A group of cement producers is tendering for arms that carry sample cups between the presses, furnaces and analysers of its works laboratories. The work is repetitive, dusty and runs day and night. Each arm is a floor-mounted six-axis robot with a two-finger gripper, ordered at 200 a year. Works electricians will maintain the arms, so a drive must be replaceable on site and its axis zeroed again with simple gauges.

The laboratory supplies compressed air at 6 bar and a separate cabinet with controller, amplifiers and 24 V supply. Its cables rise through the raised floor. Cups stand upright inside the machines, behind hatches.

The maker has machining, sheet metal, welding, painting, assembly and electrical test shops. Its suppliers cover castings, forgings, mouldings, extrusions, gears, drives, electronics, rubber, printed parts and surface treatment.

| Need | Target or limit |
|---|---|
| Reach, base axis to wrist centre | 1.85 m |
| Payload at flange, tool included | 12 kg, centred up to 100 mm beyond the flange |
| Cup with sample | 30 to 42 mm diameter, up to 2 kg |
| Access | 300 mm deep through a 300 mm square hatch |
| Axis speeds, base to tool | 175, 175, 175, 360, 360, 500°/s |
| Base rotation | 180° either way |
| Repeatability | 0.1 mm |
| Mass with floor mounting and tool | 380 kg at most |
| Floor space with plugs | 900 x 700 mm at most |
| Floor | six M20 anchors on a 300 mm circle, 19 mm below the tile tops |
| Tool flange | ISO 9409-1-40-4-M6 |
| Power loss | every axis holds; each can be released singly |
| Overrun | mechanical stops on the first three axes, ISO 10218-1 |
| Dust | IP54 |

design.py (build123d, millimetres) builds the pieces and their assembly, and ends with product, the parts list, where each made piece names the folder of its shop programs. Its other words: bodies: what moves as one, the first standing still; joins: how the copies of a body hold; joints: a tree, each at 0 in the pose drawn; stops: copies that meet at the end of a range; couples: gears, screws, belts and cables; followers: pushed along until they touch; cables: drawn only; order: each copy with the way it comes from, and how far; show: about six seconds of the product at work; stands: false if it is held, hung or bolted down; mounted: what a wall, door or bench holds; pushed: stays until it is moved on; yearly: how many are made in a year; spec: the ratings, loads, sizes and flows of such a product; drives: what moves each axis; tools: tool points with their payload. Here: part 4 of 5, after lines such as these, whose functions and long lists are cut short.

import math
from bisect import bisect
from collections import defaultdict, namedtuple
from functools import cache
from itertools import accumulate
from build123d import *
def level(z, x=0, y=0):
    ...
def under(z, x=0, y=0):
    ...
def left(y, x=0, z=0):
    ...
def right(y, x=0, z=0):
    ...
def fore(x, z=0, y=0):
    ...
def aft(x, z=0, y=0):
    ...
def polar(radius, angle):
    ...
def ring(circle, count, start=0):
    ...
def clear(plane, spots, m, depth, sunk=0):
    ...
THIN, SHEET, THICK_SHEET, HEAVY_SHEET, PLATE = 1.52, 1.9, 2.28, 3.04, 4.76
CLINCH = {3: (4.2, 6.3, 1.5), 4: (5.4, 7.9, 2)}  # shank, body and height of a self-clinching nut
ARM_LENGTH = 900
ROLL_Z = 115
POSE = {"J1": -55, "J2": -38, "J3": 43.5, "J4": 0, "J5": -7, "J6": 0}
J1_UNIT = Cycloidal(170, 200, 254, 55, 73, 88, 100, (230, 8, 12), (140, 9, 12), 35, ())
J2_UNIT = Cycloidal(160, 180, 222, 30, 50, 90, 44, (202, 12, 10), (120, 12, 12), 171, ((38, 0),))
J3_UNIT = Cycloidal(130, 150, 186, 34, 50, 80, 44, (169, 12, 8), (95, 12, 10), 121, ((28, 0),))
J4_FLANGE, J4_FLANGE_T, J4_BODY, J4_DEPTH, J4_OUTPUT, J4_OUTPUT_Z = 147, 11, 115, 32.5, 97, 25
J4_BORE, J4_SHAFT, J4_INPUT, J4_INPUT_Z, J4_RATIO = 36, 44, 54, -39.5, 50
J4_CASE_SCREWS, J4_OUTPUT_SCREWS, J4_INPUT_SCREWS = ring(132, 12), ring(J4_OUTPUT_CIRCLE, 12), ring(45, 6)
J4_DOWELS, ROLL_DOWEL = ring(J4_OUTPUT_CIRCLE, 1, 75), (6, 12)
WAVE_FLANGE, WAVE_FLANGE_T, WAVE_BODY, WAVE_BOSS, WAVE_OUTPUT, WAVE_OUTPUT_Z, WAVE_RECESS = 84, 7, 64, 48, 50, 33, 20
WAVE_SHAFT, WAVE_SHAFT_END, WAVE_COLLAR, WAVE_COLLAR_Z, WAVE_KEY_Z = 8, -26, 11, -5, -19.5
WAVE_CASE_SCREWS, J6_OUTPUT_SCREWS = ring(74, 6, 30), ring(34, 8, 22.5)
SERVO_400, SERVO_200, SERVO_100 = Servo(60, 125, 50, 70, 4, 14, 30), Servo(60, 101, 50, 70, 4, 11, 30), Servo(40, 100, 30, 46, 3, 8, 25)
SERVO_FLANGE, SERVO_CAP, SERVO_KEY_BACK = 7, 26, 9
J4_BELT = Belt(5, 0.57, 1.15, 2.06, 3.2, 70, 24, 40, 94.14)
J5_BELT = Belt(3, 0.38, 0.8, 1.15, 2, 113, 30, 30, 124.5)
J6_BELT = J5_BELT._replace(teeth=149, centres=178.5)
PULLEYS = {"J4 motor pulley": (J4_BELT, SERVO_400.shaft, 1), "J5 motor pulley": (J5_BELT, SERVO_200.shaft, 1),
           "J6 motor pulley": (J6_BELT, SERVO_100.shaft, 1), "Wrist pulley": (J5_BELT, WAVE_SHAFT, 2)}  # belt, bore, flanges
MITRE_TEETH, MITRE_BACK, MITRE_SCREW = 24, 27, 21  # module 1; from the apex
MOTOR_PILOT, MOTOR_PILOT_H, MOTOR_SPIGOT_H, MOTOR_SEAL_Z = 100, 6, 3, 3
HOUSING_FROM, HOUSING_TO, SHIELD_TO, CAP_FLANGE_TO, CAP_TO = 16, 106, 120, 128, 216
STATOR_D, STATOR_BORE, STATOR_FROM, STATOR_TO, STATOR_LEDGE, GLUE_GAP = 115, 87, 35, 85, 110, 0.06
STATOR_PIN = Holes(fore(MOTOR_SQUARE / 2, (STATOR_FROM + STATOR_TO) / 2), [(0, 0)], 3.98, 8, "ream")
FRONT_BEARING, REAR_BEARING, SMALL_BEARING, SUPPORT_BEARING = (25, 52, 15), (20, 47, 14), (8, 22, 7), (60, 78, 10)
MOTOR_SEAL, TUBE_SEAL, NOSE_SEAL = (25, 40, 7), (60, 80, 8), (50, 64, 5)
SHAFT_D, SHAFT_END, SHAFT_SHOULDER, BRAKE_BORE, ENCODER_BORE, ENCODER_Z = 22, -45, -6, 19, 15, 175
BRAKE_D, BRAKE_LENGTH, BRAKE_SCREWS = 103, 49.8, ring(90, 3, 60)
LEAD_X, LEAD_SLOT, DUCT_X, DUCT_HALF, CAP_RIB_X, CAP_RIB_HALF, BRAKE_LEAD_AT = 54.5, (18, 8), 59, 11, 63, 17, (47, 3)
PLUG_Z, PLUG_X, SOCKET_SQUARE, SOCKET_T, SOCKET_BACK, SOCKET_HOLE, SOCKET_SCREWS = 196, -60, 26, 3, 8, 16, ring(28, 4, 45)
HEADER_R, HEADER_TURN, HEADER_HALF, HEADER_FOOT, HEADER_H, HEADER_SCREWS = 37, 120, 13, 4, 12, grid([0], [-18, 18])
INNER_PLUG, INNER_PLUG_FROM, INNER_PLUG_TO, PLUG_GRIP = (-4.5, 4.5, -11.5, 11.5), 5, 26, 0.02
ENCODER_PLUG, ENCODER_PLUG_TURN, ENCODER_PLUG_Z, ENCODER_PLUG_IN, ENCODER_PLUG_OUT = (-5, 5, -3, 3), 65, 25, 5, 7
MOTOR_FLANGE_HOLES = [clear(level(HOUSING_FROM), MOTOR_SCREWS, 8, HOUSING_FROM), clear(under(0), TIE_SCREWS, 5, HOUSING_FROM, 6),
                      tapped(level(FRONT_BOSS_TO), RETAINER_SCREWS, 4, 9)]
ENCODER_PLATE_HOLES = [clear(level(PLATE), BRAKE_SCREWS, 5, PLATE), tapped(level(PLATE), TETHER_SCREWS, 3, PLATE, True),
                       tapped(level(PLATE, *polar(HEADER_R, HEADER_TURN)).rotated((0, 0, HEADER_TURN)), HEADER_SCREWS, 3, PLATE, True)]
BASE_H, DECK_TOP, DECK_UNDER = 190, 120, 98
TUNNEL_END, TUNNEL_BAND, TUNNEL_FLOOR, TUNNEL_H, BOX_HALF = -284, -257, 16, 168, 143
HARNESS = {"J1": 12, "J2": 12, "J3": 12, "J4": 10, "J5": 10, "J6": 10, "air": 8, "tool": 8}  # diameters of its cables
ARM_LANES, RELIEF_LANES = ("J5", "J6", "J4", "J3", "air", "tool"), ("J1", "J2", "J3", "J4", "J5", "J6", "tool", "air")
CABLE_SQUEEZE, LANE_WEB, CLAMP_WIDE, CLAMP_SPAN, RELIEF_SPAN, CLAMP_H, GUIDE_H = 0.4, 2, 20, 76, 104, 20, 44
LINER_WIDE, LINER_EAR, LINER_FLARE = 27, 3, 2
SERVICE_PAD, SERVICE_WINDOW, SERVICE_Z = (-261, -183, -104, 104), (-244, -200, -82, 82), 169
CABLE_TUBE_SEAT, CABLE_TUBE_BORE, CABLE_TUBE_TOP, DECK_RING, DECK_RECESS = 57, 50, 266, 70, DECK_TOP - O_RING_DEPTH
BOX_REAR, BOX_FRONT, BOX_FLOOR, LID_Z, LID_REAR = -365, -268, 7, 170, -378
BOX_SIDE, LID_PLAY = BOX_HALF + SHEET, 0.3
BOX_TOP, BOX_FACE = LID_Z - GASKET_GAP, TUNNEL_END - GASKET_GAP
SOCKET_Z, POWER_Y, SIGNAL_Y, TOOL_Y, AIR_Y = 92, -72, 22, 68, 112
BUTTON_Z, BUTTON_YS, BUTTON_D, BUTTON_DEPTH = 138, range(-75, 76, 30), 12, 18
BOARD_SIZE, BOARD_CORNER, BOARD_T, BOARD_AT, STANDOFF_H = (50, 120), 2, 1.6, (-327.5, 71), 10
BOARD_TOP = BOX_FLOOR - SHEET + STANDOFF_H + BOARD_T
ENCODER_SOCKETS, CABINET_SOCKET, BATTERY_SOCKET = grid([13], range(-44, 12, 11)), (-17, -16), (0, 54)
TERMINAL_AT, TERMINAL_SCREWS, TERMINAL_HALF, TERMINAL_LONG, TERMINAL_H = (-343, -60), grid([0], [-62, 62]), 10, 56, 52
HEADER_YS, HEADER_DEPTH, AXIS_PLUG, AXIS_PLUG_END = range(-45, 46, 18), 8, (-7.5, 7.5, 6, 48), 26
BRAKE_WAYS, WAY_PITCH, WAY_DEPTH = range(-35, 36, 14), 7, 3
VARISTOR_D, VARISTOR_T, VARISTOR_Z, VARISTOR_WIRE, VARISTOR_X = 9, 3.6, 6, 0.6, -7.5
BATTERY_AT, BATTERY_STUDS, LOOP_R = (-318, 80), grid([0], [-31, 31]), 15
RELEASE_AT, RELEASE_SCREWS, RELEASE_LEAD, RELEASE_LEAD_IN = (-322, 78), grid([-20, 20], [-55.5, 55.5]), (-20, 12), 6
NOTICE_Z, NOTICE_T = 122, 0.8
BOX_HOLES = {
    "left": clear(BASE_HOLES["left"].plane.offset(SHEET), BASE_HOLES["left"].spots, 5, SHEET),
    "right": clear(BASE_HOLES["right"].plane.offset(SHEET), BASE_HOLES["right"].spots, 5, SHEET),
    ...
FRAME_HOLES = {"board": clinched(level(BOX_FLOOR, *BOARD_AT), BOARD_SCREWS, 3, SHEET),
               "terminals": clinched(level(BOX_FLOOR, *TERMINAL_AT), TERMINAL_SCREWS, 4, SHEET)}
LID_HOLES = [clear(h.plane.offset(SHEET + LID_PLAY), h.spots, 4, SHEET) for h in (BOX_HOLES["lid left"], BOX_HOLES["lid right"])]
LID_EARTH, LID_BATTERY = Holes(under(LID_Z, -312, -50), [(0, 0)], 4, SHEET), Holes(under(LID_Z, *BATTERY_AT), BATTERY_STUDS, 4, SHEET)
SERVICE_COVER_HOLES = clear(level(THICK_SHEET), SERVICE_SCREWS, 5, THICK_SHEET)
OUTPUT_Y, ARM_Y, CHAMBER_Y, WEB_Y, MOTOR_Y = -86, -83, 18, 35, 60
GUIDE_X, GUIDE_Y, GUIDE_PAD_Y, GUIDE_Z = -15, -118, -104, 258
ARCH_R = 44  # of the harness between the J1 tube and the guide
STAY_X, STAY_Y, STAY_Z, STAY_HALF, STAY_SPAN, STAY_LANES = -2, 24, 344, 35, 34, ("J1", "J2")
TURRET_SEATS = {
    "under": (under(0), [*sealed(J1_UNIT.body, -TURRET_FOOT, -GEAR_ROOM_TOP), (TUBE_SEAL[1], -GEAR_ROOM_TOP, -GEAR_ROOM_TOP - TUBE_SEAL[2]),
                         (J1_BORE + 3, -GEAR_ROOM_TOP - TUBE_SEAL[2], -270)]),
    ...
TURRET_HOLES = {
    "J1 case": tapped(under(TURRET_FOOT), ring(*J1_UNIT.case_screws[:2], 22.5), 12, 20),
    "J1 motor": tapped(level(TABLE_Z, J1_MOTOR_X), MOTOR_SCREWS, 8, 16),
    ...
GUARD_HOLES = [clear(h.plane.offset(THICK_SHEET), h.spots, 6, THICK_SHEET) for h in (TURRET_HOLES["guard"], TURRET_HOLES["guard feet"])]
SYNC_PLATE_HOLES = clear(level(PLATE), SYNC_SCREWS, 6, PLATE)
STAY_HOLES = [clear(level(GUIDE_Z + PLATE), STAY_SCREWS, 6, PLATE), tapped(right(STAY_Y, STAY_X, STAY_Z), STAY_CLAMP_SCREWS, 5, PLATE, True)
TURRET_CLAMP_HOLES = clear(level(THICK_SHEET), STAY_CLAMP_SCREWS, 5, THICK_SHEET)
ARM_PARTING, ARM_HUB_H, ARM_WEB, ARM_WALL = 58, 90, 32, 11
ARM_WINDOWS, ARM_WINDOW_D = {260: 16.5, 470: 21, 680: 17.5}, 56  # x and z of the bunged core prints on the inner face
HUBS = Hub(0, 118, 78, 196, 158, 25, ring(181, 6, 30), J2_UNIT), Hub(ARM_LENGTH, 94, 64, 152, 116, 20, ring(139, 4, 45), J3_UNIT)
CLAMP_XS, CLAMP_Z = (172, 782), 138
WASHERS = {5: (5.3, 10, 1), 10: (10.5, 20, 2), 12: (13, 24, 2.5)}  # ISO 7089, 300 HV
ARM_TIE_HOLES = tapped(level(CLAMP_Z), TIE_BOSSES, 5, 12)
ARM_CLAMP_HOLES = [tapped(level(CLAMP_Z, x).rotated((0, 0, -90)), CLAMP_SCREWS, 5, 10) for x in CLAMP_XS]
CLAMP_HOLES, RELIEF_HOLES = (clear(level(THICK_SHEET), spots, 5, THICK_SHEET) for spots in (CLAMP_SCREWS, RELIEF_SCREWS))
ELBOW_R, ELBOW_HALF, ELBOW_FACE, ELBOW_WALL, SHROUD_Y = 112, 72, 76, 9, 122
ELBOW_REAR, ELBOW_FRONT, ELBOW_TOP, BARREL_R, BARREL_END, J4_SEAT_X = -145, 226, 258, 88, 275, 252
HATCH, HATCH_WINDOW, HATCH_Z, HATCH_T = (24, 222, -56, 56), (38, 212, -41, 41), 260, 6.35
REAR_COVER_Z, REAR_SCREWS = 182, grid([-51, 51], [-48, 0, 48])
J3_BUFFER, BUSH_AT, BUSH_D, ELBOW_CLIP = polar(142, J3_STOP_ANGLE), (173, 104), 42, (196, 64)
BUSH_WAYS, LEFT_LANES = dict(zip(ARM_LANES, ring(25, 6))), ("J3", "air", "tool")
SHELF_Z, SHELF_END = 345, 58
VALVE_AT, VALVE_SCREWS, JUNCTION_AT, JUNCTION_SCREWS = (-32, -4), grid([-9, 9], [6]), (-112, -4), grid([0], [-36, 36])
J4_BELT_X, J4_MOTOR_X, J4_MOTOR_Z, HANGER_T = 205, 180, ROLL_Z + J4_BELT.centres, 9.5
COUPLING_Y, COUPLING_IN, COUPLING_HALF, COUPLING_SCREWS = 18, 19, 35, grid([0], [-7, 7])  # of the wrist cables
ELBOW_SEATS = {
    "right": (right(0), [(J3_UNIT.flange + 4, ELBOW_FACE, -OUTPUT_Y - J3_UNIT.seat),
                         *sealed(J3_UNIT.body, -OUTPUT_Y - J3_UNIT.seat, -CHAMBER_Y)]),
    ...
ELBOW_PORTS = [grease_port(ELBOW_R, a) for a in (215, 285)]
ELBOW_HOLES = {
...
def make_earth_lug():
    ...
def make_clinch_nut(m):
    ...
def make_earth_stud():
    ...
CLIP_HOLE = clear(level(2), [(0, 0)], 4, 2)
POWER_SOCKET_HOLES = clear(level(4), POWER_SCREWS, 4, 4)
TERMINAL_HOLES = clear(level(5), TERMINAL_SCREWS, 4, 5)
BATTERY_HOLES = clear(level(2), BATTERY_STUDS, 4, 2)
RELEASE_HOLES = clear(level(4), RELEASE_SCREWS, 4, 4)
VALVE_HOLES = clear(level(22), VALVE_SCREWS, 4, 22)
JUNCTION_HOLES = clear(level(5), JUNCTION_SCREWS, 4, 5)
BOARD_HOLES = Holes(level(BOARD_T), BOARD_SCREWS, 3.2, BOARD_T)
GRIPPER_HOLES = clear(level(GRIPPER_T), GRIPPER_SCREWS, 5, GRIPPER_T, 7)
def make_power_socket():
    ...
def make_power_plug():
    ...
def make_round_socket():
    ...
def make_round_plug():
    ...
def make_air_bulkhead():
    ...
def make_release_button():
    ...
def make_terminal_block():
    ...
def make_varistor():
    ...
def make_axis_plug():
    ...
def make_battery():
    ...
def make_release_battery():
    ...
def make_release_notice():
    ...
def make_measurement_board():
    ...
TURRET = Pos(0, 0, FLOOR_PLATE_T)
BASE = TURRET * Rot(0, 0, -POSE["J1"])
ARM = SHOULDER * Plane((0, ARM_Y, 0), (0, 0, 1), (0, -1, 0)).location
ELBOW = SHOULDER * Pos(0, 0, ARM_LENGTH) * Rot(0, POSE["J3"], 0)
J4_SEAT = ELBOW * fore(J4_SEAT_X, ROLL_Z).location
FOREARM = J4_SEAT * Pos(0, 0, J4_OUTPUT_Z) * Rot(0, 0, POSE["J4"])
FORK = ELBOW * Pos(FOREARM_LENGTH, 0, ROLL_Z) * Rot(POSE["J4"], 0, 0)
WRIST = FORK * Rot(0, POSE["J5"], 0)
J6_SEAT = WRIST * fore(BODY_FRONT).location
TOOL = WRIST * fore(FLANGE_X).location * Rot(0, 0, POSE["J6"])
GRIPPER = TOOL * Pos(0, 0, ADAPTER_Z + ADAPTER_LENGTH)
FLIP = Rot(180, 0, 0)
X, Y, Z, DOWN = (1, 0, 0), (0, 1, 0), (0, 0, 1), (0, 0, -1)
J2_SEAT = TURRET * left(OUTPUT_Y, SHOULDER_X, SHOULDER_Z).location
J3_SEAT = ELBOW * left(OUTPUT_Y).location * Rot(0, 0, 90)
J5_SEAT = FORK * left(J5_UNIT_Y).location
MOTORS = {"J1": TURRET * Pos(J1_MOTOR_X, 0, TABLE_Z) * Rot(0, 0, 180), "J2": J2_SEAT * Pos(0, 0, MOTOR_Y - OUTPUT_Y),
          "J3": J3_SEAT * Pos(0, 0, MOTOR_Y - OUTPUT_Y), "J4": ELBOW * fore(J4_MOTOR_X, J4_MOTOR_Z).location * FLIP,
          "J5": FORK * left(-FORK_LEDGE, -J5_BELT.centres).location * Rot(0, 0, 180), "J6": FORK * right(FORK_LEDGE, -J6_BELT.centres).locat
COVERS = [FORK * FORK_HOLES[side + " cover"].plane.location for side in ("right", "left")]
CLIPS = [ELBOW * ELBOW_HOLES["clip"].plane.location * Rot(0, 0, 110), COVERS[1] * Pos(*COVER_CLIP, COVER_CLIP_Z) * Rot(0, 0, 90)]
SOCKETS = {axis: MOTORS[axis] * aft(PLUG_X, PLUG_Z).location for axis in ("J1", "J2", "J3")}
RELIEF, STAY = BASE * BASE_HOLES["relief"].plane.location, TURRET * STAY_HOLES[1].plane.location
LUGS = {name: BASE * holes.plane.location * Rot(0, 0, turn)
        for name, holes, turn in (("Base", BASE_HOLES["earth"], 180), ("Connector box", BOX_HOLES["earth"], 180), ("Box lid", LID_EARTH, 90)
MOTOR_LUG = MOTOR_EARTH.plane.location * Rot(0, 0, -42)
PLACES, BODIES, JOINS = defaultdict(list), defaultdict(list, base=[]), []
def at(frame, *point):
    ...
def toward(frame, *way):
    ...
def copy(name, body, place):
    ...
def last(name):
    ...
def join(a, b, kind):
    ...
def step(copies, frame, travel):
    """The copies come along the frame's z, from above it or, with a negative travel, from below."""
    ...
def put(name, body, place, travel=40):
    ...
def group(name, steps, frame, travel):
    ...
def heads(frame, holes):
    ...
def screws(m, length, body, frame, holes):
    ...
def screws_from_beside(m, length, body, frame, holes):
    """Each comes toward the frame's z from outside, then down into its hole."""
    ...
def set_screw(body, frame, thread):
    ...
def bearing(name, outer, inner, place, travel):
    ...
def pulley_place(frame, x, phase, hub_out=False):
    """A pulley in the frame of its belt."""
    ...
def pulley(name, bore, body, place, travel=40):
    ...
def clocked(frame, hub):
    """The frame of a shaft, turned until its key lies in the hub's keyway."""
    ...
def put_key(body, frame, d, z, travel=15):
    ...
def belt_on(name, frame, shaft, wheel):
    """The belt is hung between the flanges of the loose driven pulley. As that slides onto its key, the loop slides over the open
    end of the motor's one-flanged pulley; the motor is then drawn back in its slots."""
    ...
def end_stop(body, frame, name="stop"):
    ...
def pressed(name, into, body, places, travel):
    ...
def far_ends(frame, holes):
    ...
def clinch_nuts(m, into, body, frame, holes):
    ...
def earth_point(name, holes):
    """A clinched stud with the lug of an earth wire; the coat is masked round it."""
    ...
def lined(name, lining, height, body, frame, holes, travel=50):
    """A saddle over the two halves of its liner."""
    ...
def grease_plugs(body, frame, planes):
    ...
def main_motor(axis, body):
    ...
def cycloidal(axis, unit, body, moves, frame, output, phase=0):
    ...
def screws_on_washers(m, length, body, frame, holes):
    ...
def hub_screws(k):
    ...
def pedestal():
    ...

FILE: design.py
def shoulder():
    pinion = MOTORS["J1"] * Pos(0, 0, SHAFT_END - 1)
    guide, sync = (TURRET * TURRET_HOLES[name].plane.location for name in ("guide", "sync"))
    motor = main_motor("J1", "turret") + put("Pinion", "J1 rotor", pinion, -50) + put("Pinion washer", "J1 rotor", pinion * FLIP)
    motor += put("Screw M6x16", "J1 rotor", pinion * FLIP * Pos(0, 0, 3))
    steps = group("J1 motor", motor, MOTORS["J1"], 330) + screws(8, 30, "turret", MOTORS["J1"], MOTOR_FLANGE_HOLES[0])
    steps += put("Cable stay", "turret", TURRET, 20) + screws(6, 16, "turret", TURRET, STAY_HOLES[0])
    steps += lined("Turret clamp", "Turret liner", CLAMP_H, "turret", STAY, TURRET_CLAMP_HOLES)
    steps += lined("Harness guide", "Guide liner", GUIDE_H, "turret", guide, CLAMP_HOLES)
    steps += sum(cycloidal("J2", J2_UNIT, "turret", "lower arm", J2_SEAT, ARM * under(ARM_Y - OUTPUT_Y).location), [])
    steps += group("J2 motor", main_motor("J2", "turret"), MOTORS["J2"], 80) + screws(8, 30, "turret", MOTORS["J2"], MOTOR_FLANGE_HOLES[0])
    steps += step([copy("Motor guard", "turret", TURRET)], GUARD_HOLES[0].plane.location, 140)
    steps += screws(6, 12, "turret", TURRET, GUARD_HOLES[0]) + screws(6, 12, "turret", TURRET, GUARD_HOLES[1])
    steps += put("Sync plate", "turret", sync) + screws(6, 12, "turret", sync, SYNC_PLATE_HOLES)
    steps += end_stop("turret", TURRET * TURRET_SEATS["front stop"][0].location, "front stop")
    steps += end_stop("turret", TURRET * TURRET_SEATS["stop"][0].location) + screws(10, 12, "turret", TURRET, TURRET_HOLES["fitting"])
    steps += screws(6, 12, "turret", TURRET, TURRET_HOLES["rim"])
    arm = put("Lower arm", "lower arm", ARM) + screws(5, 10, "lower arm", ARM, ARM_TIE_HOLES)
    arm += pressed("Arm bung", "Lower arm", "lower arm", [ARM * under(z, x).location for x, z in ARM_WINDOWS.items()], 30)
    return steps + group("lower arm", arm, ARM, 80) + hub_screws(0)


def servo_on(axis, name, servo, body, wheel):
    rotor = clocked(MOTORS[axis], wheel)
    parts = [copy(name + " case", body, MOTORS[axis]), copy(name + " rotor", axis + " rotor", rotor)]
    return step(parts, MOTORS[axis], 40) + put_key(axis + " rotor", rotor, *servo_key(servo))


def servo_screws(axis, servo, length, body):
    return screws(servo.screw, length, body, MOTORS[axis], clear(level(SERVO_FLANGE), ring(servo.circle, 4, 45), servo.screw, SERVO_FLANGE))

def elbow():
    belt = ELBOW * fore(J4_BELT_X, J4_MOTOR_Z).location * Rot(0, 0, -90)
    driver, driven = belt_phases(J4_BELT)
    spin = J4_SEAT * Rot(0, 0, driven - 90)
    wheel, hatch, hanger = spin * under(J4_INPUT_Z).location, ELBOW * Pos(0, 0, HATCH_Z), MOTORS["J4"] * FLIP
    steps = put("Elbow housing", "elbow", ELBOW) + grease_plugs("elbow", ELBOW, ELBOW_PORTS)
    steps += sum(cycloidal("J3", J3_UNIT, "elbow", "lower arm", J3_SEAT, ARM * under(ARM_Y - OUTPUT_Y, ARM_LENGTH).location), [])
    steps += group("J3 motor", main_motor("J3", "elbow"), MOTORS["J3"], 120) + screws(8, 30, "elbow", MOTORS["J3"], MOTOR_FLANGE_HOLES[0])
    output = FOREARM * Pos(0, 0, -J4_OUTPUT_Z)
    unit = step([copy("J4 reducer case", "elbow", J4_SEAT), copy("J4 reducer output", "forearm", output),
                 copy("J4 reducer input", "J4 input", spin)], J4_SEAT, 40)
    unit += pressed("Roll dowel", "J4 reducer output", "forearm", far_ends(output, J4_DOWEL_HOLES), 20)
    unit += put("Roll pulley", "J4 input", wheel) + screws(4, 12, "J4 input", wheel, ROLL_PULLEY_HOLES)
    steps += group("J4 reducer", unit, J4_SEAT, 90) + screws(5, 20, "elbow", J4_SEAT, clear(level(J4_FLANGE_T), J4_CASE_SCREWS, 5, J4_FLANGE_T))
    # The belt is hung on the roll pulley through the open top. The servo, let down, slides the open end of its pulley into the loop,
    #   which is guided through the hatch's window, and is then drawn up against its shim.
    lowered, driver = [[13 * v for v in toward(ELBOW, -1, 0, 0)], [190 * v for v in toward(ELBOW)]], pulley_place(belt, 0, driver)
    drive = put("Motor hanger", "elbow", hanger) + servo_on("J4", "Servo 400 W", SERVO_400, "elbow", driver) + servo_screws("J4", SERVO_400, 16, "elbow")
    drive += pulley("J4 motor pulley", SERVO_400.shaft, "J4 rotor", driver)
    drive += put("Hanger shim", "elbow", hatch * Pos(J4_MOTOR_X + HANGER_T / 2, 0, -THIN))
    drive += put("Hatch", "elbow", hatch) + screws(4, 20, "elbow", hatch, HATCH_HOLES[1])
    steps += [{"put": [copy("J4 belt", "elbow", belt)], "path": lowered}, {"group": "J4 drive", "steps": drive}, {"put": ["@J4 drive"], "path": lowered}]
    steps += screws(5, 16, "elbow", hatch, HATCH_HOLES[0])
    steps += put("Belt cover", "elbow", hatch * Pos(0, 0, HATCH_T)) + screws(5, 20, "elbow", hatch * Pos(0, 0, HATCH_T), BELT_COVER_HOLES)
    for name in ("Right bush", "Left bush"):
        steps += pressed(name, "Elbow housing", "elbow", [ELBOW * ELBOW_SEATS[name.lower()][0].offset(ELBOW_FACE).location], 40)
    cover = ELBOW * ELBOW_HOLES["rear"].plane.location
    steps += end_stop("elbow", ELBOW * ELBOW_SEATS["stop"][0].location)
    rear = put("Wrist coupling", "elbow", cover) + put("Rear cover", "elbow", cover) + screws(4, 8, "elbow", cover, REAR_COVER_HOLES[1])
    steps += group("rear cover", rear, cover, 50) + screws(5, 12, "elbow", cover, REAR_COVER_HOLES[0])
    return group("elbow", steps, J3_SEAT, 80) + hub_screws(1)


def wrist():
    belts = {"J5": FORK * right(-BELT_Y, -J5_BELT.centres).location, "J6": FORK * left(BELT_Y, -J6_BELT.centres).location}
    wheels = {axis: [pulley_place(belts[axis], k * belt.centres, phase, k) for k, phase in enumerate(belt_phases(belt))]
              for axis, belt in (("J5", J5_BELT), ("J6", J6_BELT))}
    cross, mesh = WRIST * left(0).location, belt_phases(J6_BELT)[1] - POSE["J5"]
    spindle, mitre = cross * Rot(0, 0, mesh), WRIST * fore(0).location * Rot(0, 0, 180 / MITRE_TEETH - mesh)
    j5_input, j6_input, flange = clocked(J5_SEAT, wheels["J5"][1]), clocked(J6_SEAT, mitre), TOOL * Pos(0, 0, -FLANGE_T)
    steps = put("Wrist fork", "forearm", FORK) + step([copy("Wrist body", "wrist", WRIST)], FORK * fore(0).location, 130)
    j5_output = cross * Pos(0, 0, J5_UNIT_Y)
    unit = step([copy("J5 reducer case", "forearm", J5_SEAT), copy("J5 reducer output", "wrist", j5_output),
                 copy("J5 reducer input", "J5 input", j5_input)], J5_SEAT, -60)
    unit += pressed("Wrist dowel", "J5 reducer output", "wrist", far_ends(j5_output, J5_DOWEL_HOLES), 20)
    steps += group("J5 reducer", unit, J5_SEAT, -60) + screws(4, 12, "forearm", J5_SEAT, clear(under(0), WAVE_CASE_SCREWS, 4, WAVE_FLANGE_T))
    steps += screws_on_washers(5, 16, "wrist", WRIST, BODY_HOLES["output"]._replace(depth=90))
    shaft = put("Trunnion", "wrist", cross) + bearing("Support bearing", "forearm", "wrist", cross * Pos(0, 0, SUPPORT_Y), -40)
    shaft += bearing("Cross bearing", "wrist", "cross shaft", cross * Pos(0, 0, TRUNNION_FROM), -20)
    # The pulley's bearing is pressed up to the collar by its inner ring. A stepped sleeve on collar and outer ring then presses the two
    #   into the trunnion, which stands with both rings of the gear's bearing on a flat ring anvil.
    axle = put("Cross shaft", "cross shaft", spindle)
    axle += bearing("Cross bearing", "wrist", "cross shaft", cross * Pos(0, 0, TRUNNION_TO - SMALL_BEARING[2]), -60)
    shaft += group("cross shaft", axle, cross, 60) + put("Shim", "cross shaft", cross * Pos(0, 0, MITRE_BACK), -30)
    JOINS.extend([f"Cross bearing outer-{n}", last("Trunnion"), "press"] for n in (1, 2))
    JOINS.extend([f"Cross bearing inner-{n}", last("Cross shaft"), "press"] for n in (1, 2))
    shaft += put_key("cross shaft", spindle, *CROSS_KEYS[0]) + put("Mitre gear", "cross shaft", spindle, -30) + set_screw("cross shaft", spindle, MITRE_THREAD)
    steps += group("trunnion", shaft, cross, 70) + screws(4, 20, "wrist", cross, TRUNNION_HOLES)
    steps += put_key("cross shaft", spindle, *CROSS_KEYS[1]) + put_key("J5 input", j5_input, WAVE_SHAFT, WAVE_KEY_Z)
    unit = step([copy("Wrist reducer case", "wrist", J6_SEAT), copy("Wrist reducer output", "flange", flange * Pos(0, 0, -WAVE_OUTPUT_Z)),
                 copy("Wrist reducer input", "J6 input", j6_input)], J6_SEAT, 40)
    unit += put("Gear spacer", "J6 input", mitre, -30) + put("Shim", "J6 input", mitre * Pos(0, 0, MITRE_BACK), -30)
    unit += put_key("J6 input", j6_input, WAVE_SHAFT, WAVE_KEY_Z) + put("Mitre gear", "J6 input", mitre, -30) + set_screw("J6 input", mitre, MITRE_THREAD)
    unit += put("Tool flange", "flange", flange) + screws(3, 12, "flange", flange, TOOL_FLANGE_HOLES[0])
    nose = put("Wrist nose", "wrist", J6_SEAT) + put("Nose seal", "wrist", J6_SEAT * Pos(0, 0, NOSE_LIP - NOSE_SEAL[2]), -50)
    steps += group("J6 reducer", unit, J6_SEAT, 60) + group("nose", nose, J6_SEAT, 60) + screws(4, 25, "wrist", J6_SEAT, NOSE_HOLES)
    for a, b in (("Support bearing inner", "Trunnion"), ("Nose seal", "Wrist nose")):
        join(a, b, "press")
    join("Support bearing outer", "Wrist fork", "glue")  # medium-strength retaining compound, which a puller overcomes
    for axis, name, servo, wheel, driven in (("J5", "Servo 200 W", SERVO_200, "J5 motor pulley", "J5 input"),
                                             ("J6", "Servo 100 W", SERVO_100, "J6 motor pulley", "cross shaft")):
        ledge = FORK_HOLES[axis + " plate"]
        plate = FORK * ledge.plane.location
        drive = put(axis + " motor plate", "forearm", plate) + servo_on(axis, name, servo, "forearm", wheels[axis][0])
        drive += servo_screws(axis, servo, 12, "forearm") + pulley(wheel, servo.shaft, axis + " rotor", wheels[axis][0])
        steps += group(axis + " drive", drive, plate, 130) + screws(4, 12, "forearm", plate, clear(level(PLATE), ledge.spots, 4, PLATE))
        steps += belt_on(axis + " belt", belts[axis], driven, wheels[axis][1])
    steps += pressed("Neck bush", "Wrist fork", "forearm", [FORK * aft(FORK_REAR - NECK_SPIGOT).location], 30)
    for cover in COVERS:
        steps += put("Wrist cover", "forearm", cover) + screws(4, 12, "forearm", cover, COVER_HOLES[0])
    return steps


def forearm():
    tube = FOREARM * Pos(0, 0, HUB_T)
    steps = put("Forearm hub", "forearm", FOREARM) + screws(5, 20, "forearm", FOREARM, FOREARM_HUB_HOLES[0])
    steps += put("Roll liner", "forearm", FOREARM, 120) + screws(4, 10, "forearm", FOREARM, ROLL_LINER_HOLES)
    limb = wrist() + put("Forearm tube", "forearm", tube, -40) + screws(6, 25, "forearm", tube, FOREARM_TUBE_HOLES[1]._replace(depth=TUBE_LENGTH))
    return steps + group("forearm", limb, tube, 40) + screws_from_beside(6, 20, "forearm", tube, FOREARM_TUBE_HOLES[0])


def dressing():
    """What goes on with the harness."""
    steps = []
    for name, hub in zip(("Shoulder cap", "Elbow cap"), HUBS):
        place = ARM * Pos(hub.x, 0, ARM_HUB_H)
        steps += put(name, "lower arm", place, 60) + screws(4, 10, "lower arm", place, cap_holes(hub))
    for pad in ARM_CLAMP_HOLES:
        steps += lined("Harness clamp", "Clamp liner", CLAMP_H, "lower arm", ARM * pad.plane.location, CLAMP_HOLES)
    valve, junction = (ELBOW * h.plane.location for h in BRACKET_HOLES[1:])
    bracket = put("Valve bracket", "elbow", ELBOW)
    for holes in BRACKET_HOLES[1:]:
        bracket += clinch_nuts(4, "Valve bracket", "elbow", ELBOW, holes)
    steps += group("valve bracket", bracket, J3_SEAT, -160) + screws(6, 12, "elbow", ELBOW, BRACKET_HOLES[0])
    steps += put("Valve", "elbow", valve) + screws(4, 30, "elbow", valve, VALVE_HOLES)
    steps += put("Junction box", "elbow", junction) + screws(4, 12, "elbow", junction, JUNCTION_HOLES)
    for body, place in zip(("elbow", "forearm"), CLIPS):
        steps += put("Hose clip", body, place) + screws(4, 10, body, place, CLIP_HOLE)
    for body, place in zip(("turret", "turret", "elbow"), SOCKETS.values()):
        steps += put("Motor plug", body, place, 15)
    cover = BASE * Pos(0, 0, SERVICE_Z)
    steps += lined("Relief clamp", "Relief liner", CLAMP_H, "base", RELIEF, RELIEF_HOLES, SERVICE_Z)
    steps += put("Earth lug", "base", LUGS["Base"], SERVICE_Z) + put("Screw M4x8", "base", LUGS["Base"] * Pos(0, 0, LUG_T), SERVICE_Z)
    steps += put("Service cover", "base", cover, 20) + screws(5, 10, "base", cover, SERVICE_COVER_HOLES)
    battery = BASE * LID_BATTERY.plane.location
    lid = put("Box lid", "base", BASE) + earth_point("Box lid", LID_EARTH) + pressed("Battery stud", "Box lid", "base", far_ends(BASE, LID_BATTERY), -15)
    lid += put("Battery", "base", battery) + step([copy("Nut M4", "base", place) for place in heads(battery, BATTERY_HOLES)], battery, 40)
    steps += group("box lid", lid, BASE, 50)
    return steps + screws(4, 8, "base", BASE, LID_HOLES[0]) + screws(4, 8, "base", BASE, LID_HOLES[1])


def electrics():
    power, air = (BASE * BOX_HOLES[name].plane.location for name in ("power", "air"))
    board, terminals = (BASE * holes.plane.location for holes in FRAME_HOLES.values())
    sockets, raised = heads(BASE, BOX_HOLES["sockets"]), board * Pos(0, 0, STANDOFF_H - SHEET)
    frame = put("Box frame", "base", BASE) + pressed("Standoff", "Box frame", "base", far_ends(BASE, FRAME_HOLES["board"]), -15)
    frame += clinch_nuts(4, "Box frame", "base", BASE, FRAME_HOLES["terminals"])
    walls = put("Connector box", "base", BASE)
    for name in ("lid left", "lid right", "power", "battery"):
        walls += clinch_nuts(4, "Connector box", "base", BASE, BOX_HOLES[name])
    box = group("box weldment", walls + group("box frame", frame, power, -100), BASE, 40)
    join("Box frame", "Connector box", "weld")  # TIG, tight all round
    box += earth_point("Connector box", BOX_HOLES["earth"])
    box += put("Measurement board", "base", raised, 170) + screws(3, 8, "base", raised, BOARD_HOLES)
    box += put("Terminal block", "base", terminals, 170) + screws(4, 10, "base", terminals, TERMINAL_HOLES)
    for y in HEADER_YS:
        plug = terminals * fore(0, 0, y).location
        box.append({"put": [copy("Axis plug", "base", plug)], "path": [[12 * v for v in toward(plug)], [0, 0, LID_Z]]})
        join("Axis plug", "Terminal block", "press")  # pushed in and latched
    for y in BRAKE_WAYS:
        box += put("Varistor", "base", terminals * Pos(VARISTOR_X, y, TERMINAL_H), LID_Z)
        join("Varistor", "Terminal block", "clamp")
    box += put("Power socket", "base", power) + screws(4, 10, "base", power, POWER_SOCKET_HOLES)
    box += put("Release notice", "base", BASE * aft(BOX_REAR, NOTICE_Z).location)
    join("Release notice", "Connector box", "glue")
    for name, place in (("Round socket", sockets[0]), ("Brake socket", sockets[1]), ("Air bulkhead", air)):
        box += put(name, "base", place) + put("Lock nut", "base", place * Pos(0, 0, -SHEET) * FLIP)
    for place in heads(BASE, BOX_HOLES["buttons"]):
        box += put("Release button", "base", place) + put("Button nut", "base", place * Pos(0, 0, -SHEET) * FLIP)
    for name, plane in (("Box gasket", fore(BOX_FACE)), ("Lid gasket", level(BOX_TOP))):
        box += put(name, "base", BASE * plane.location)
        join(name, "Box frame", "glue")
    steps = group("connector box", box, power, 60)
    steps += screws(5, 10, "base", BASE, BOX_HOLES["left"]) + screws(5, 10, "base", BASE, BOX_HOLES["right"]) + put("Power plug", "base", power)
    join("Power plug", "Power socket", "press")  # pushed on, then locked by the housing's lever
    battery = BASE * BOX_HOLES["battery"].plane.location
    steps += put("Release battery", "base", battery) + screws(4, 10, "base", battery, RELEASE_HOLES)
    return steps + put("Round plug", "base", sockets[0]) + put("Brake plug", "base", sockets[1])


def tool():
    adapter = TOOL * Pos(0, 0, ADAPTER_Z)
    jaws = {"left jaw": GRIPPER, "right jaw": GRIPPER * Rot(0, 0, 180)}
    tube = put("Extension root", "flange", TOOL) + put("Extension tube", "flange", TOOL * Pos(0, 0, WELD_Z))
    tube += put("Extension end", "flange", adapter * FLIP, -40)
    tube += pressed("Tool dowel", "Extension root", "flange", [TOOL * Pos(*ISO_DOWEL[0], -4)], -20)
    steps = group("extension", tube, TOOL, 40)
    steps += screws_from_beside(6, 20, "flange", TOOL, TOOL_ROOT_HOLES[0])
    steps += put("Gripper adapter", "flange", adapter) + screws(5, 40, "flange", adapter, ADAPTER_HOLES[0])
    steps += step([copy("Gripper body", "flange", GRIPPER), *[copy("Gripper jaw", *jaw) for jaw in jaws.items()]], GRIPPER, 40)
    steps += screws(5, 40, "flange", GRIPPER, GRIPPER_HOLES)
    for body, frame in jaws.items():
        finger = frame * Pos(0, 0, JAW_TOP)
        pad = finger * FINGER_HOLES[1].plane.offset(-FINGER_T).location
        padded = put("Finger", body, finger) + put("Finger pad", body, pad, -20)
        for side in (1, -1):
            flank = Plane((0, 0, VEE_DEPTH - PAD_T), (side * VEE_HALF, 0, -VEE_DEPTH), (-side * VEE_DEPTH, 0, -VEE_HALF))
            padded += put("Pad facing", body, pad * flank.location, 15)
            join("Pad facing", "Finger pad", "glue")
        padded += screws(4, 16, body, finger, FINGER_HOLES[1])
        steps += group(body + " finger", padded, finger, 40) + screws(4, 16, body, finger, FINGER_HOLES[0])
    for end in ("Extension root", "Extension end"):
        join("Extension tube", end, "weld")  # TIG butt weld on the spigot, dressed flush
    return steps


ORDER = pedestal() + electrics() + shoulder() + elbow() + forearm() + dressing() + tool()

# ---------------------------------------------------------------- cables and hoses


def way(body, frame, *points):
    """Points of a cable on one body, each a place or a (place, direction)."""
    return [[body, at(frame, *p[0]), toward(frame, *p[1])] if len(p) == 2 else [body, at(frame, *p)] for p in points]


def cable(d, finish, *ways):
    return {"d": d, "finish": finish, "through": sum(ways, [])}


def in_tube(name):
    """Where a cable lies in the J1 tube."""
    return polar(15, dict(zip(HARNESS, (115, 65, 295, 245, 200, 160, 20, 340)))[name])


def at_plug(name, z):
    return (TERMINAL_AT[0] + AXIS_PLUG_END, TERMINAL_AT[1] + HEADER_YS[RELIEF_LANES.index(name)], z), X


def on_block(x, y):
    return (TERMINAL_AT[0] + x, TERMINAL_AT[1] + y, BOX_FLOOR + TERMINAL_H), DOWN


def on_board(x, y):
    return (BOARD_AT[0] + x, BOARD_AT[1] + y, BOARD_TOP), DOWN


def service_loop(x, top, *turns):
    """A lead of the box lid lies to and fro across the box, so that the lid lifts clear and a hand reaches the plugs under it."""
    points = []
    for k, y in enumerate(turns):
        side, z = math.copysign(1, y), top - (2 * k + 1) * LOOP_R
        centre = y - side * LOOP_R
        points += [((x, centre, z + LOOP_R), (0, side, 0)), ((x, y, z), DOWN), ((x, centre, z - LOOP_R), (0, -side, 0))]
    return points


def from_box(name):
    """From the connector box through the relief clamp, under the base's deck and up through J1. The two cables that are clamped
    right over the tube first lie in a loop round the base, so that a free metre takes each half turn."""
    x, y = in_tube(name)
    bx, by, _ = (BASE.inverse() * TURRET * Pos(x, y, 0)).position
    starts = {"air": ((BOX_REAR + 14, AIR_Y, SOCKET_Z), X), "tool": ((BOX_REAR + 12, TOOL_Y, SOCKET_Z), X)}
    held = [((lanes(RELIEF_LANES)[name], edge, CLAMP_H / 2), (0, -1, 0)) for edge in (LINER_WIDE / 2, -LINER_WIDE / 2)]
    run = [((-70, 2 * by, 36 - bx), X)]
    if name in STAY_LANES:
        r = 162 - 14 * STAY_LANES.index(name)
        run = [((*polar(r, a), 50), (*polar(1, a + 90), 0)) for a in (240, 300, 0)]
        run += [((82, r - 24, 40), (-1, 0.05, -0.1)), ((1.3 * bx, r - 86, 28), (-0.1, -1, 0))]
    return (way("base", BASE, starts.get(name) or at_plug(name, TUNNEL_FLOOR + CLAMP_H / 2)) + way("base", RELIEF, *held)
            + way("base", BASE, *run, ((bx, by, DECK_UNDER - 10), Z), ((bx, by, DECK_UNDER + 10), Z))
            + way("turret", TURRET, ((x, y, CABLE_TUBE_TOP + 4), Z)))


def to_stay(name):
    """On through the turret's clamp, which keeps twist and pull off the motor's plug."""
    return from_box(name) + way("turret", STAY, *[((lanes(STAY_LANES)[name], edge, CLAMP_H / 2), Y) for edge in (-LINER_WIDE / 2, LINER_WIDE / 2)])


def up_the_arm(name):
    """Through the guide on the turret, in a loop to the lower arm, along it, and in a loop over its hub into the elbow."""
    across, high, edge = lanes(ARM_LANES)[name], CLAMP_Z + CLAMP_H / 2, LINER_WIDE / 2
    (u, v), (x, y), guided = BUSH_WAYS[name], in_tube(name), GUIDE_X + 0.9 * across
    crest = (x + 0.4 * (guided - x), y - ARCH_R, CABLE_TUBE_TOP + 4 + ARCH_R), (guided - x, GUIDE_Y - y, 0)
    return (from_box(name)
            + way("turret", TURRET, crest, ((guided, GUIDE_Y, GUIDE_Z + 24), (0, -1, -0.3)),
                  ((45 + across, -258, 305), (0.55, -0.7, 0.45)), ((108 + across, -298, 430), (0.1, 0.1, 1)))
            + way("lower arm", ARM, ((CLAMP_XS[0] - edge, -across, high), X), ((CLAMP_XS[0] + edge, -across, high), X),
                  ((480, 22 - across, high + 4), X), ((CLAMP_XS[1] - edge, -across, high), X), ((CLAMP_XS[1] + edge, -across, high), X),
                  ((ARM_LENGTH - 10, -4 - across, high), (1, -0.25, 0)))
            + way("elbow", ELBOW, ((40 + 0.35 * across, -236, 80 - 0.93 * across), (0.95, -0.1, 0.3)),
                  ((BUSH_AT[0] - 26 + u, -200, BUSH_AT[1] + 4 - 0.9 * across), (0.65, 0.75, 0)),
                  ((BUSH_AT[0] + u, -ELBOW_FACE - 6, BUSH_AT[1] + v), Y), ((BUSH_AT[0] + u, -60, BUSH_AT[1] + v), Y)))


def across_elbow(name):
    u, v = BUSH_WAYS[name]
    return up_the_arm(name) + way("elbow", ELBOW, ((BUSH_AT[0] + u, ELBOW_FACE + 6, BUSH_AT[1] + v), Y))


def to_coupling(name, side):
    """The wrist cables part inside the rear cover, so that the forearm or the J4 belt comes off without the harness."""
    x, y = ELBOW_REAR + COUPLING_IN, side * COUPLING_Y
    return up_the_arm(name) + way("elbow", ELBOW, ((120, 6 * side - 12, 130), (-1, 0, 0.2)), ((x + 34, y, 114), (-1, 0, 0)),
                                  ((x, y, REAR_COVER_Z - COUPLING_HALF), Z))


def down_the_forearm(side):
    """Gripped by the coupling's gland and by the bush in the fork's neck; the 0.7 m between them takes the twist of J4."""
    x, y, z = ELBOW_REAR + COUPLING_IN, side * COUPLING_Y, side * WRIST_LEAD_Z
    return (way("elbow", ELBOW, ((x, y, REAR_COVER_Z + COUPLING_HALF), Z), ((x + 26, y, 243), X), ((-10, y / 2, 180), (1, 0, -0.9)),
                ((110, 8, 146 + z), (1, 0, -0.1)), ((188, 0, ROLL_Z + z + 3), (1, 0, -0.2)))
            + way("forearm", FORK, ((FORK_REAR - TUBE_LENGTH + 10, 0, z), X), ((FORK_REAR - TUBE_LENGTH / 2, 0, z - 26), X),
                  ((FORK_REAR - 12, 0, z), X), ((FORK_REAR + 14, 0, z), X)))


def to_plug(axis, body):
    return way(body, SOCKETS[axis], ((0, -PLUG_LEG, PLUG_KNEE), Y))


def to_servo(axis, body, servo, side):
    return way(body, MOTORS[axis], ((7 * side, servo.square / 2 - 4, servo.length - SERVO_CAP / 2), (-side, 0, 0)))

def motor_leads(axis, body):
    """Under the cap: the leads of stator, earth screw and brake end in the header. Those of the socket lie three quarters of a turn
    round the encoder, so that the cap lifts clear before their two plugs are pulled."""
    frame, top = MOTORS[axis], SHIELD_TO + BRAKE_LENGTH
    header, encoder = frame * Pos(0, 0, top) * ENCODER_PLATE_HOLES[2].plane.location, frame * Pos(0, 0, ENCODER_SEAT) * ENCODER_SOCKET.location
    around = lambda r, z, *angles: way(body, frame, *[((*polar(r, a), z), (*polar(1, a + 90), 0)) for a in angles])
    up = lambda y, *heights: way(body, frame, *[((LEAD_X, y, z), Z) for z in heights])
    socket = lambda y, z: way(body, frame, ((PLUG_X + SOCKET_BACK, y, PLUG_Z + z), X))
    into = lambda x, y, z: way(body, header, ((x, y, z - ENCODER_SEAT), Y))
    lug, low = way(body, frame * MOTOR_LUG, ((LUG_END, 0, LUG_WIRE_Z), X)), ENCODER_SEAT + 9
    fixed = [(way(body, frame, ((LEAD_X - 2, 1, STATOR_TO + 6.5), Z)), up(1, HOUSING_TO, top), around(45, low + 6, 32), into(3.5, -HEADER_HALF, low)),
             (lug, way(body, frame, ((LEAD_X - 7, -13, STATOR_TO + 12), (0.6, 0.8, 0))), up(-4, HOUSING_TO + 3, top + 2),
              around(41, low + 5, 36), into(-0.5, -HEADER_HALF, low)),
             (way(body, frame, ((*BRAKE_LEAD_AT, top), Z)), around(38, low - 2, 36), into(-3.5, -HEADER_HALF, low))]
    leads = []
    for (d, finish, z), ways in zip(((4, BLACK, -0.5), (2.5, EARTH, 3), (2, "red plastic", -4)), fixed):
        leads += [cable(d, finish, *ways), cable(d, finish, socket(0, z), around(37, PLUG_Z + z, 212), around(40, PLUG_Z + z, 265, 305, 350, 35, 75), into(0, INNER_PLUG[2], PLUG_Z + z))]
    return leads + [cable(3, "grey plastic", socket(4, 3.5), around(32, PLUG_Z + 3.5, 210, 255, 305, 355, 30),
                          way(body, encoder, ((ENCODER_PLUG[0], 0, ENCODER_PLUG_OUT / 2), X)))]


def hose(k, start, finish):
    """Down the elbow's left side, in a loop that is long enough to wind 400 degrees round the forearm, and in another to the gripper."""
    u, v = polar(5.6, 120 * k)
    eye = (CLIP_REACH + u, 0, CLIP_BORE / 2 + 2.1 + v)
    loop = [((-545, 185, -165), (0.4, 1, -0.6)), ((-470, 305, -212), (1, 0.6, 0)), ((-385, 300, -160), (0.7, -0.4, 0.8)),
            ((-325, 215, -70), (0.6, -1, 0.7)), ((-225, 115, -25), (1, -0.5, 0))]
    return (way("elbow", ELBOW, *start, ((112 + u, 80 + v, 290), (0.5, 0.3, -1)), ((120 + u, 90 + v, 125), DOWN))
            + way("elbow", CLIPS[0], (eye, (0, -1, 0)))
            + way("forearm", FORK, *[((x, y + v, z - u), heading) for (x, y, z), heading in loop])
            + way("forearm", CLIPS[1], (eye, (0, -1, 0)))
            + way("flange", TOOL, ((135 + v, -100 - u, 20), (0.2, 0, 1)), ((100 + v, 0, 170 + u), (-0.6, 1, 0.6)), *finish))


BLACK, EARTH = "black rubber", "#7fae2e plastic"
VALVE_Z, PORT_Z = SHELF_Z + 11, ADAPTER_Z + ADAPTER_LENGTH + 14
CABLES = [
    cable(HARNESS["J1"], BLACK, to_stay("J1"), to_plug("J1", "turret")),
    cable(HARNESS["J2"], BLACK, to_stay("J2"), way("turret", TURRET, ((16, 90, 432), (0.3, 1, 0.25))), to_plug("J2", "turret")),
    cable(HARNESS["J3"], BLACK, across_elbow("J3"), way("elbow", ELBOW, ((75, 148, 92), (-1, 0.25, 0))), to_plug("J3", "elbow")),
    cable(HARNESS["J4"], BLACK, up_the_arm("J4"), way("elbow", ELBOW, ((120, -9, 143), (-1, 0.3, 0.35))),
          way("elbow", MOTORS["J4"], ((0, SERVO_400.square / 2, SERVO_400.length - SERVO_CAP / 2), (0.3, -1, 0.3)))),
    cable(HARNESS["J5"], BLACK, to_coupling("J5", 1)), cable(HARNESS["J6"], BLACK, to_coupling("J6", -1)),
    cable(WRIST_LEAD_D, BLACK, down_the_forearm(1), way("forearm", FORK, ((-195, 22, 28), (1, 0.4, 0.1))), to_servo("J5", "forearm", SERVO_200, 1)),
    cable(WRIST_LEAD_D, BLACK, down_the_forearm(-1), to_servo("J6", "forearm", SERVO_100, -1)),
    cable(HARNESS["air"], "black plastic", across_elbow("air"),
          way("elbow", ELBOW, ((20, 118, 260), (-0.6, 0, 1)), ((-89, 48, VALVE_Z), (0, -1, 0)), ((-81.5, 29.5, VALVE_Z), (1, -1, 0)),
              ((VALVE_AT[0] - 31, VALVE_AT[1] + 26, VALVE_Z), X))),
    cable(HARNESS["tool"], BLACK, across_elbow("tool"),
          way("elbow", ELBOW, ((0, 132, 250), (-0.6, 0, 1)), ((-108, 58, SHELF_Z + 68), (-0.1, -1, 0.1)),
              ((JUNCTION_AT[0], JUNCTION_AT[1] + 18, SHELF_Z + 36), DOWN))),
    cable(4, BLACK, way("elbow", ELBOW, ((JUNCTION_AT[0], JUNCTION_AT[1] - 18, SHELF_Z + 36), Z), ((-88, -34, SHELF_Z + 54), (1, -0.4, -0.1)),
                        ((VALVE_AT[0] - 11, VALVE_AT[1] - 45, SHELF_Z + 34), X))),
    *[cable(10, BLACK, hose(k, [((VALVE_AT[0] + 31, VALVE_AT[1] + y, VALVE_Z), X)],
                            [((24 + x, 100, PORT_Z - 52), (-0.4, 0, 1)), ((x, 36, PORT_Z), (0, -1, 0))])) for k, (y, x) in enumerate(((-3, -9), (15, 9)))],
    cable(5, BLACK, hose(2, [((*JUNCTION_AT, SHELF_Z + 36), Z), ((-75, 0, SHELF_Z + 60), (1, 0.1, -0.1))],
                         [((44, 100, PORT_Z - 42), Z), ((30, 24, PORT_Z), (0, -1, 0))])),
    *motor_leads("J1", "turret"), *motor_leads("J2", "turret"), *motor_leads("J3", "elbow"),
    # in the connector box: earth wires, brake cores, release battery, release buttons, power socket to terminals, encoder leads, signal socket and battery to board
    *[cable(3, EARTH, way("base", LUGS[name], ((LUG_END, 0, LUG_WIRE_Z), X)), way("base", BASE, *over, on_block(6, y)))
      for name, over, y in (("Base", [((-304, 5, 84), (-0.6, -0.8, 0.2))], 42), ("Connector box", [((-346, -134, 126), (0.6, 0, -1))], -49),
                            ("Box lid", service_loop(-316, 166, -126, 10), -42))],
    cable(5, "red plastic", way("base", BASE, ((BOX_REAR + 12, TOOL_Y - 6, SOCKET_Z), X), ((-330, 25, 106), (0, -1, 0)), on_block(0, 49))),
    cable(4, "red plastic", way("base", BASE, ((RELEASE_AT[0] + RELEASE_LEAD[0], RELEASE_LEAD_IN - BOX_SIDE, RELEASE_AT[1] + RELEASE_LEAD[1]), Y),
                                on_block(0, -49))),
    *[cable(3, "red plastic", way("base", BASE, ((BOX_REAR + BUTTON_DEPTH, y, BUTTON_Z), X), ((-334, y - 6, BUTTON_Z - 14), (0, -0.6, -1)),
                                  on_block(6, end))) for y, end in zip(BUTTON_YS, BRAKE_WAYS)],
    *[cable(8, BLACK, way("base", BASE, ((BOX_REAR + 14, POWER_Y + y, SOCKET_Z), (1, 0, -1)), on_block(0, POWER_Y - TERMINAL_AT[1] + y)))
      for y in (-22, 0, 22)],
    *[cable(4, "grey plastic", way("base", BASE, at_plug(f"J{k + 1}", 40), ((-298, 8, 62 + 5 * k), (0, 1, 0.3)), on_board(*socket)))
      for k, socket in enumerate(ENCODER_SOCKETS)],
    cable(5, "grey plastic", way("base", BASE, ((BOX_REAR + 12, SIGNAL_Y, SOCKET_Z), X), ((-334, 42, 74), (0, 1, -1)), on_board(*CABINET_SOCKET))),
    *[cable(1.5, finish, way("base", BASE, ((BATTERY_AT[0] + x, BATTERY_AT[1], LID_Z - 31), DOWN), *service_loop(-304 + x, 130, -50),
                             on_board(BATTERY_SOCKET[0] + x, BATTERY_SOCKET[1])))
      for x, finish in ((-1.25, "red plastic"), (1.25, "black plastic"))],
    # to the cabinet, through the floor
    *[cable(d, "grey plastic", way("base", BASE, ((BOX_REAR - reach, y, SOCKET_Z), (-1, 0, 0)), ((-680, y / 4 - 30, d / 2), (-1, -0.1, -0.9))))
      for d, y, reach in ((20, POWER_Y, 108), (13, SIGNAL_Y, 76), (13, TOOL_Y, 76), (HARNESS["air"], AIR_Y, 20))],
]

if __name__ == "__main__":
    assembly = Compound(children=[
        *[place * make_cycloidal_case(J1_UNIT) for place in PLACES["J1 reducer case"]],  # J1 reducer case
        *[place * make_cycloidal_output(J1_UNIT) for place in PLACES["J1 reducer output"]],  # J1 reducer output
        *[place * make_j1_reducer_input() for place in PLACES["J1 reducer input"]],  # J1 reducer input
        *[place * make_o_ring(J1_UNIT.body) for place in PLACES["O-ring 200"]],  # O-ring 200
        *[place * make_centre_gear() for place in PLACES["Centre gear"]],  # Centre gear
        *[place * make_turret() for place in PLACES["Turret"]],  # Turret
        *[place * make_lip_seal(TUBE_SEAL) for place in PLACES["Tube seal"]],  # Tube seal
        *[place * make_headless_screw(10, 8, 5) for place in PLACES["Grease plug"]],  # Grease plug
        *[place * make_base() for place in PLACES["Base"]],  # Base
        *[place * make_cable_tube() for place in PLACES["Cable tube"]],  # Cable tube
        *[place * make_stop_lever() for place in PLACES["Stop lever"]],  # Stop lever
        *[place * make_lever_pin() for place in PLACES["Lever pin"]],  # Lever pin
        *[place * make_stop_damper() for place in PLACES["Stop damper"]],  # Stop damper
        *[place * make_o_ring(DECK_RING) for place in PLACES["O-ring 70"]],  # O-ring 70
        *[place * make_tube_grommet() for place in PLACES["Tube grommet"]],  # Tube grommet
        *[place * make_floor_plate() for place in PLACES["Floor plate"]],  # Floor plate
        *[place * make_dowel(10, 24) for place in PLACES["Foot dowel"]],  # Foot dowel
        *[place * make_washer(17, 30, 3) for place in PLACES["Foot washer"]],  # Foot washer
        *[place * make_connector_box() for place in PLACES["Connector box"]],  # Connector box
        *[place * make_box_frame() for place in PLACES["Box frame"]],  # Box frame
        *[place * make_box_gasket() for place in PLACES["Box gasket"]],  # Box gasket
        *[place * make_lid_gasket() for place in PLACES["Lid gasket"]],  # Lid gasket
        *[place * make_washer(3, CLINCH[3][0], STANDOFF_H) for place in PLACES["Standoff"]],  # Standoff
        *[place * make_clinch_nut(4) for place in PLACES["Clinch nut M4"]],  # Clinch nut M4
        *[place * make_clinch_nut(3) for place in PLACES["Clinch nut M3"]],  # Clinch nut M3
        *[place * make_earth_stud() for place in PLACES["Earth stud"]],  # Earth stud
        *[place * make_earth_lug() for place in PLACES["Earth lug"]],  # Earth lug
        *[place * make_nut(4, 7, 3.2) for place in PLACES["Nut M4"]],  # Nut M4
        *[place * make_measurement_board() for place in PLACES["Measurement board"]],  # Measurement board
        *[place * make_terminal_block() for place in PLACES["Terminal block"]],  # Terminal block
        *[place * make_axis_plug() for place in PLACES["Axis plug"]],  # Axis plug
        *[place * make_varistor() for place in PLACES["Varistor"]],  # Varistor
        *[place * make_release_button() for place in PLACES["Release button"]],  # Release button
        *[place * make_nut(BUTTON_D, 14, 3) for place in PLACES["Button nut"]],  # Button nut
        *[place * make_battery() for place in PLACES["Battery"]],  # Battery
        *[place * make_earth_stud() for place in PLACES["Battery stud"]],  # Battery stud
        *[place * make_release_battery() for place in PLACES["Release battery"]],  # Release battery
        *[place * make_release_notice() for place in PLACES["Release notice"]],  # Release notice
        *[place * make_power_socket() for place in PLACES["Power socket"]],  # Power socket
        *[place * make_round_socket() for place in PLACES["Round socket"]],  # Round socket
        *[place * make_round_socket() for place in PLACES["Brake socket"]],  # Brake socket
        *[place * make_nut(20, 24, 4) for place in PLACES["Lock nut"]],  # Lock nut
        *[place * make_air_bulkhead() for place in PLACES["Air bulkhead"]],  # Air bulkhead
        *[place * make_power_plug() for place in PLACES["Power plug"]],  # Power plug
        *[place * make_round_plug() for place in PLACES["Round plug"]],  # Round plug
        *[place * make_round_plug() for place in PLACES["Brake plug"]],  # Brake plug
        *[place * make_motor_shaft() for place in PLACES["Motor shaft"]],  # Motor shaft
        *[place * make_rotor_hub() for place in PLACES["Rotor hub"]],  # Rotor hub
        *[place * make_magnet_rotor() for place in PLACES["Magnet rotor"]],  # Magnet rotor
        *[place * make_bearing(FRONT_BEARING, True) for place in PLACES["Front bearing outer"]],  # Front bearing outer
        *[place * make_bearing(FRONT_BEARING, False) for place in PLACES["Front bearing inner"]],  # Front bearing inner
        *[place * make_bearing(REAR_BEARING, True) for place in PLACES["Rear bearing outer"]],  # Rear bearing outer
        *[place * make_bearing(REAR_BEARING, False) for place in PLACES["Rear bearing inner"]],  # Rear bearing inner
        *[place * make_motor_housing() for place in PLACES["Motor housing"]],  # Motor housing
        *[place * make_stator() for place in PLACES["Stator"]],  # Stator
        *[place * make_dowel(4, STATOR_PIN.depth) for place in PLACES["Stator pin"]],  # Stator pin
        *[place * make_motor_flange() for place in PLACES["Motor flange"]],  # Motor flange
        *[place * make_bearing_retainer() for place in PLACES["Bearing retainer"]],  # Bearing retainer
        *[place * make_lip_seal(MOTOR_SEAL) for place in PLACES["Motor seal"]],  # Motor seal
        *[place * make_wave_spring() for place in PLACES["Wave spring"]],  # Wave spring
        *[place * make_motor_shield() for place in PLACES["Motor shield"]],  # Motor shield
        *[place * make_key(SHAFT_D) for place in PLACES["Key"]],  # Key
        *[place * make_key(WAVE_SHAFT) for place in PLACES["Key 3x3"]],  # Key 3x3
        *[place * make_key(SERVO_200.shaft) for place in PLACES["Key 4x4"]],  # Key 4x4
        *[place * make_key(SERVO_400.shaft) for place in PLACES["Key 5x5"]],  # Key 5x5
        *[place * make_brake_body() for place in PLACES["Brake body"]],  # Brake body
        *[place * make_brake_disc() for place in PLACES["Brake disc"]],  # Brake disc
        *[place * make_encoder_plate() for place in PLACES["Encoder plate"]],  # Encoder plate
        *[place * make_encoder_hub() for place in PLACES["Encoder hub"]],  # Encoder hub
        *[place * make_headless_screw(4, 6, 2) for place in PLACES["Set screw"]],  # Set screw
        *[place * make_encoder_body() for place in PLACES["Encoder body"]],  # Encoder body
        *[place * make_motor_header() for place in PLACES["Motor header"]],  # Motor header
        *[place * make_inner_plug() for place in PLACES["Inner plug"]],  # Inner plug
        *[place * make_encoder_plug() for place in PLACES["Encoder plug"]],  # Encoder plug
        *[place * make_motor_cap() for place in PLACES["Motor cap"]],  # Motor cap
        *[place * make_motor_socket() for place in PLACES["Motor socket"]],  # Motor socket
        *[place * make_o_ring(MOTOR_PILOT) for place in PLACES["O-ring 100"]],  # O-ring 100
        *[place * make_pinion() for place in PLACES["Pinion"]],  # Pinion
        *[place * make_washer(6.6, 30, 3) for place in PLACES["Pinion washer"]],  # Pinion washer
        *[place * make_cable_stay() for place in PLACES["Cable stay"]],  # Cable stay
        *[place * make_turret_clamp() for place in PLACES["Turret clamp"]],  # Turret clamp
        *[place * make_turret_liner() for place in PLACES["Turret liner"]],  # Turret liner
        *[place * make_harness_guide() for place in PLACES["Harness guide"]],  # Harness guide
        *[place * make_guide_liner() for place in PLACES["Guide liner"]],  # Guide liner
        *[place * make_cycloidal_case(J2_UNIT) for place in PLACES["J2 reducer case"]],  # J2 reducer case
        *[place * make_cycloidal_output(J2_UNIT) for place in PLACES["J2 reducer output"]],  # J2 reducer output
        *[place * make_cycloidal_input(J2_UNIT) for place in PLACES["J2 reducer input"]],  # J2 reducer input
        *[place * make_o_ring(J2_UNIT.body) for place in PLACES["O-ring 180"]],  # O-ring 180
        *[place * make_motor_guard() for place in PLACES["Motor guard"]],  # Motor guard
        *[place * make_sync_plate() for place in PLACES["Sync plate"]],  # Sync plate
        *[place * make_buffer() for place in PLACES["Buffer"]],  # Buffer
        *[place * make_stop_pin() for place in PLACES["Stop pin"]],  # Stop pin
        *[place * make_lower_arm() for place in PLACES["Lower arm"]],  # Lower arm
        *[place * make_dowel(10, 24) for place in PLACES["Hub dowel"]],  # Hub dowel
        *[place * make_washer(*WASHERS[12]) for place in PLACES["Hub washer M12"]],  # Hub washer M12
        *[place * make_washer(*WASHERS[10]) for place in PLACES["Hub washer M10"]],  # Hub washer M10
        *[place * make_bung(ARM_WINDOW_D) for place in PLACES["Arm bung"]],  # Arm bung
        *[place * make_elbow_housing() for place in PLACES["Elbow housing"]],  # Elbow housing
        *[place * make_cycloidal_case(J3_UNIT) for place in PLACES["J3 reducer case"]],  # J3 reducer case
        *[place * make_cycloidal_output(J3_UNIT) for place in PLACES["J3 reducer output"]],  # J3 reducer output
        *[place * make_cycloidal_input(J3_UNIT) for place in PLACES["J3 reducer input"]],  # J3 reducer input
        *[place * make_o_ring(J3_UNIT.body) for place in PLACES["O-ring 150"]],  # O-ring 150
        *[place * make_j4_reducer_case() for place in PLACES["J4 reducer case"]],  # J4 reducer case
        *[place * make_j4_reducer_output() for place in PLACES["J4 reducer output"]],  # J4 reducer output
        *[place * make_j4_reducer_input() for place in PLACES["J4 reducer input"]],  # J4 reducer input
        *[place * make_dowel(*ROLL_DOWEL) for place in PLACES["Roll dowel"]],  # Roll dowel
        *[place * make_roll_pulley() for place in PLACES["Roll pulley"]],  # Roll pulley
        *[place * make_motor_hanger() for place in PLACES["Motor hanger"]],  # Motor hanger
        *[place * make_servo_case(SERVO_400) for place in PLACES["Servo 400 W case"]],  # Servo 400 W case
        *[place * make_servo_rotor(SERVO_400) for place in PLACES["Servo 400 W rotor"]],  # Servo 400 W rotor
        *[place * make_servo_case(SERVO_200) for place in PLACES["Servo 200 W case"]],  # Servo 200 W case
        *[place * make_servo_rotor(SERVO_200) for place in PLACES["Servo 200 W rotor"]],  # Servo 200 W rotor
        *[place * make_pulley(*PULLEYS["J4 motor pulley"]) for place in PLACES["J4 motor pulley"]],  # J4 motor pulley
        *[place * make_hanger_shim() for place in PLACES["Hanger shim"]],  # Hanger shim
        *[place * make_hatch() for place in PLACES["Hatch"]],  # Hatch
        *[place * make_belt_cover() for place in PLACES["Belt cover"]],  # Belt cover
        *[place * make_belt(J4_BELT) for place in PLACES["J4 belt"]],  # J4 belt
        *[place * make_bung(BUSH_D, ARM_LANES) for place in PLACES["Right bush"]],  # Right bush
        *[place * make_bung(BUSH_D, LEFT_LANES, -1) for place in PLACES["Left bush"]],  # Left bush
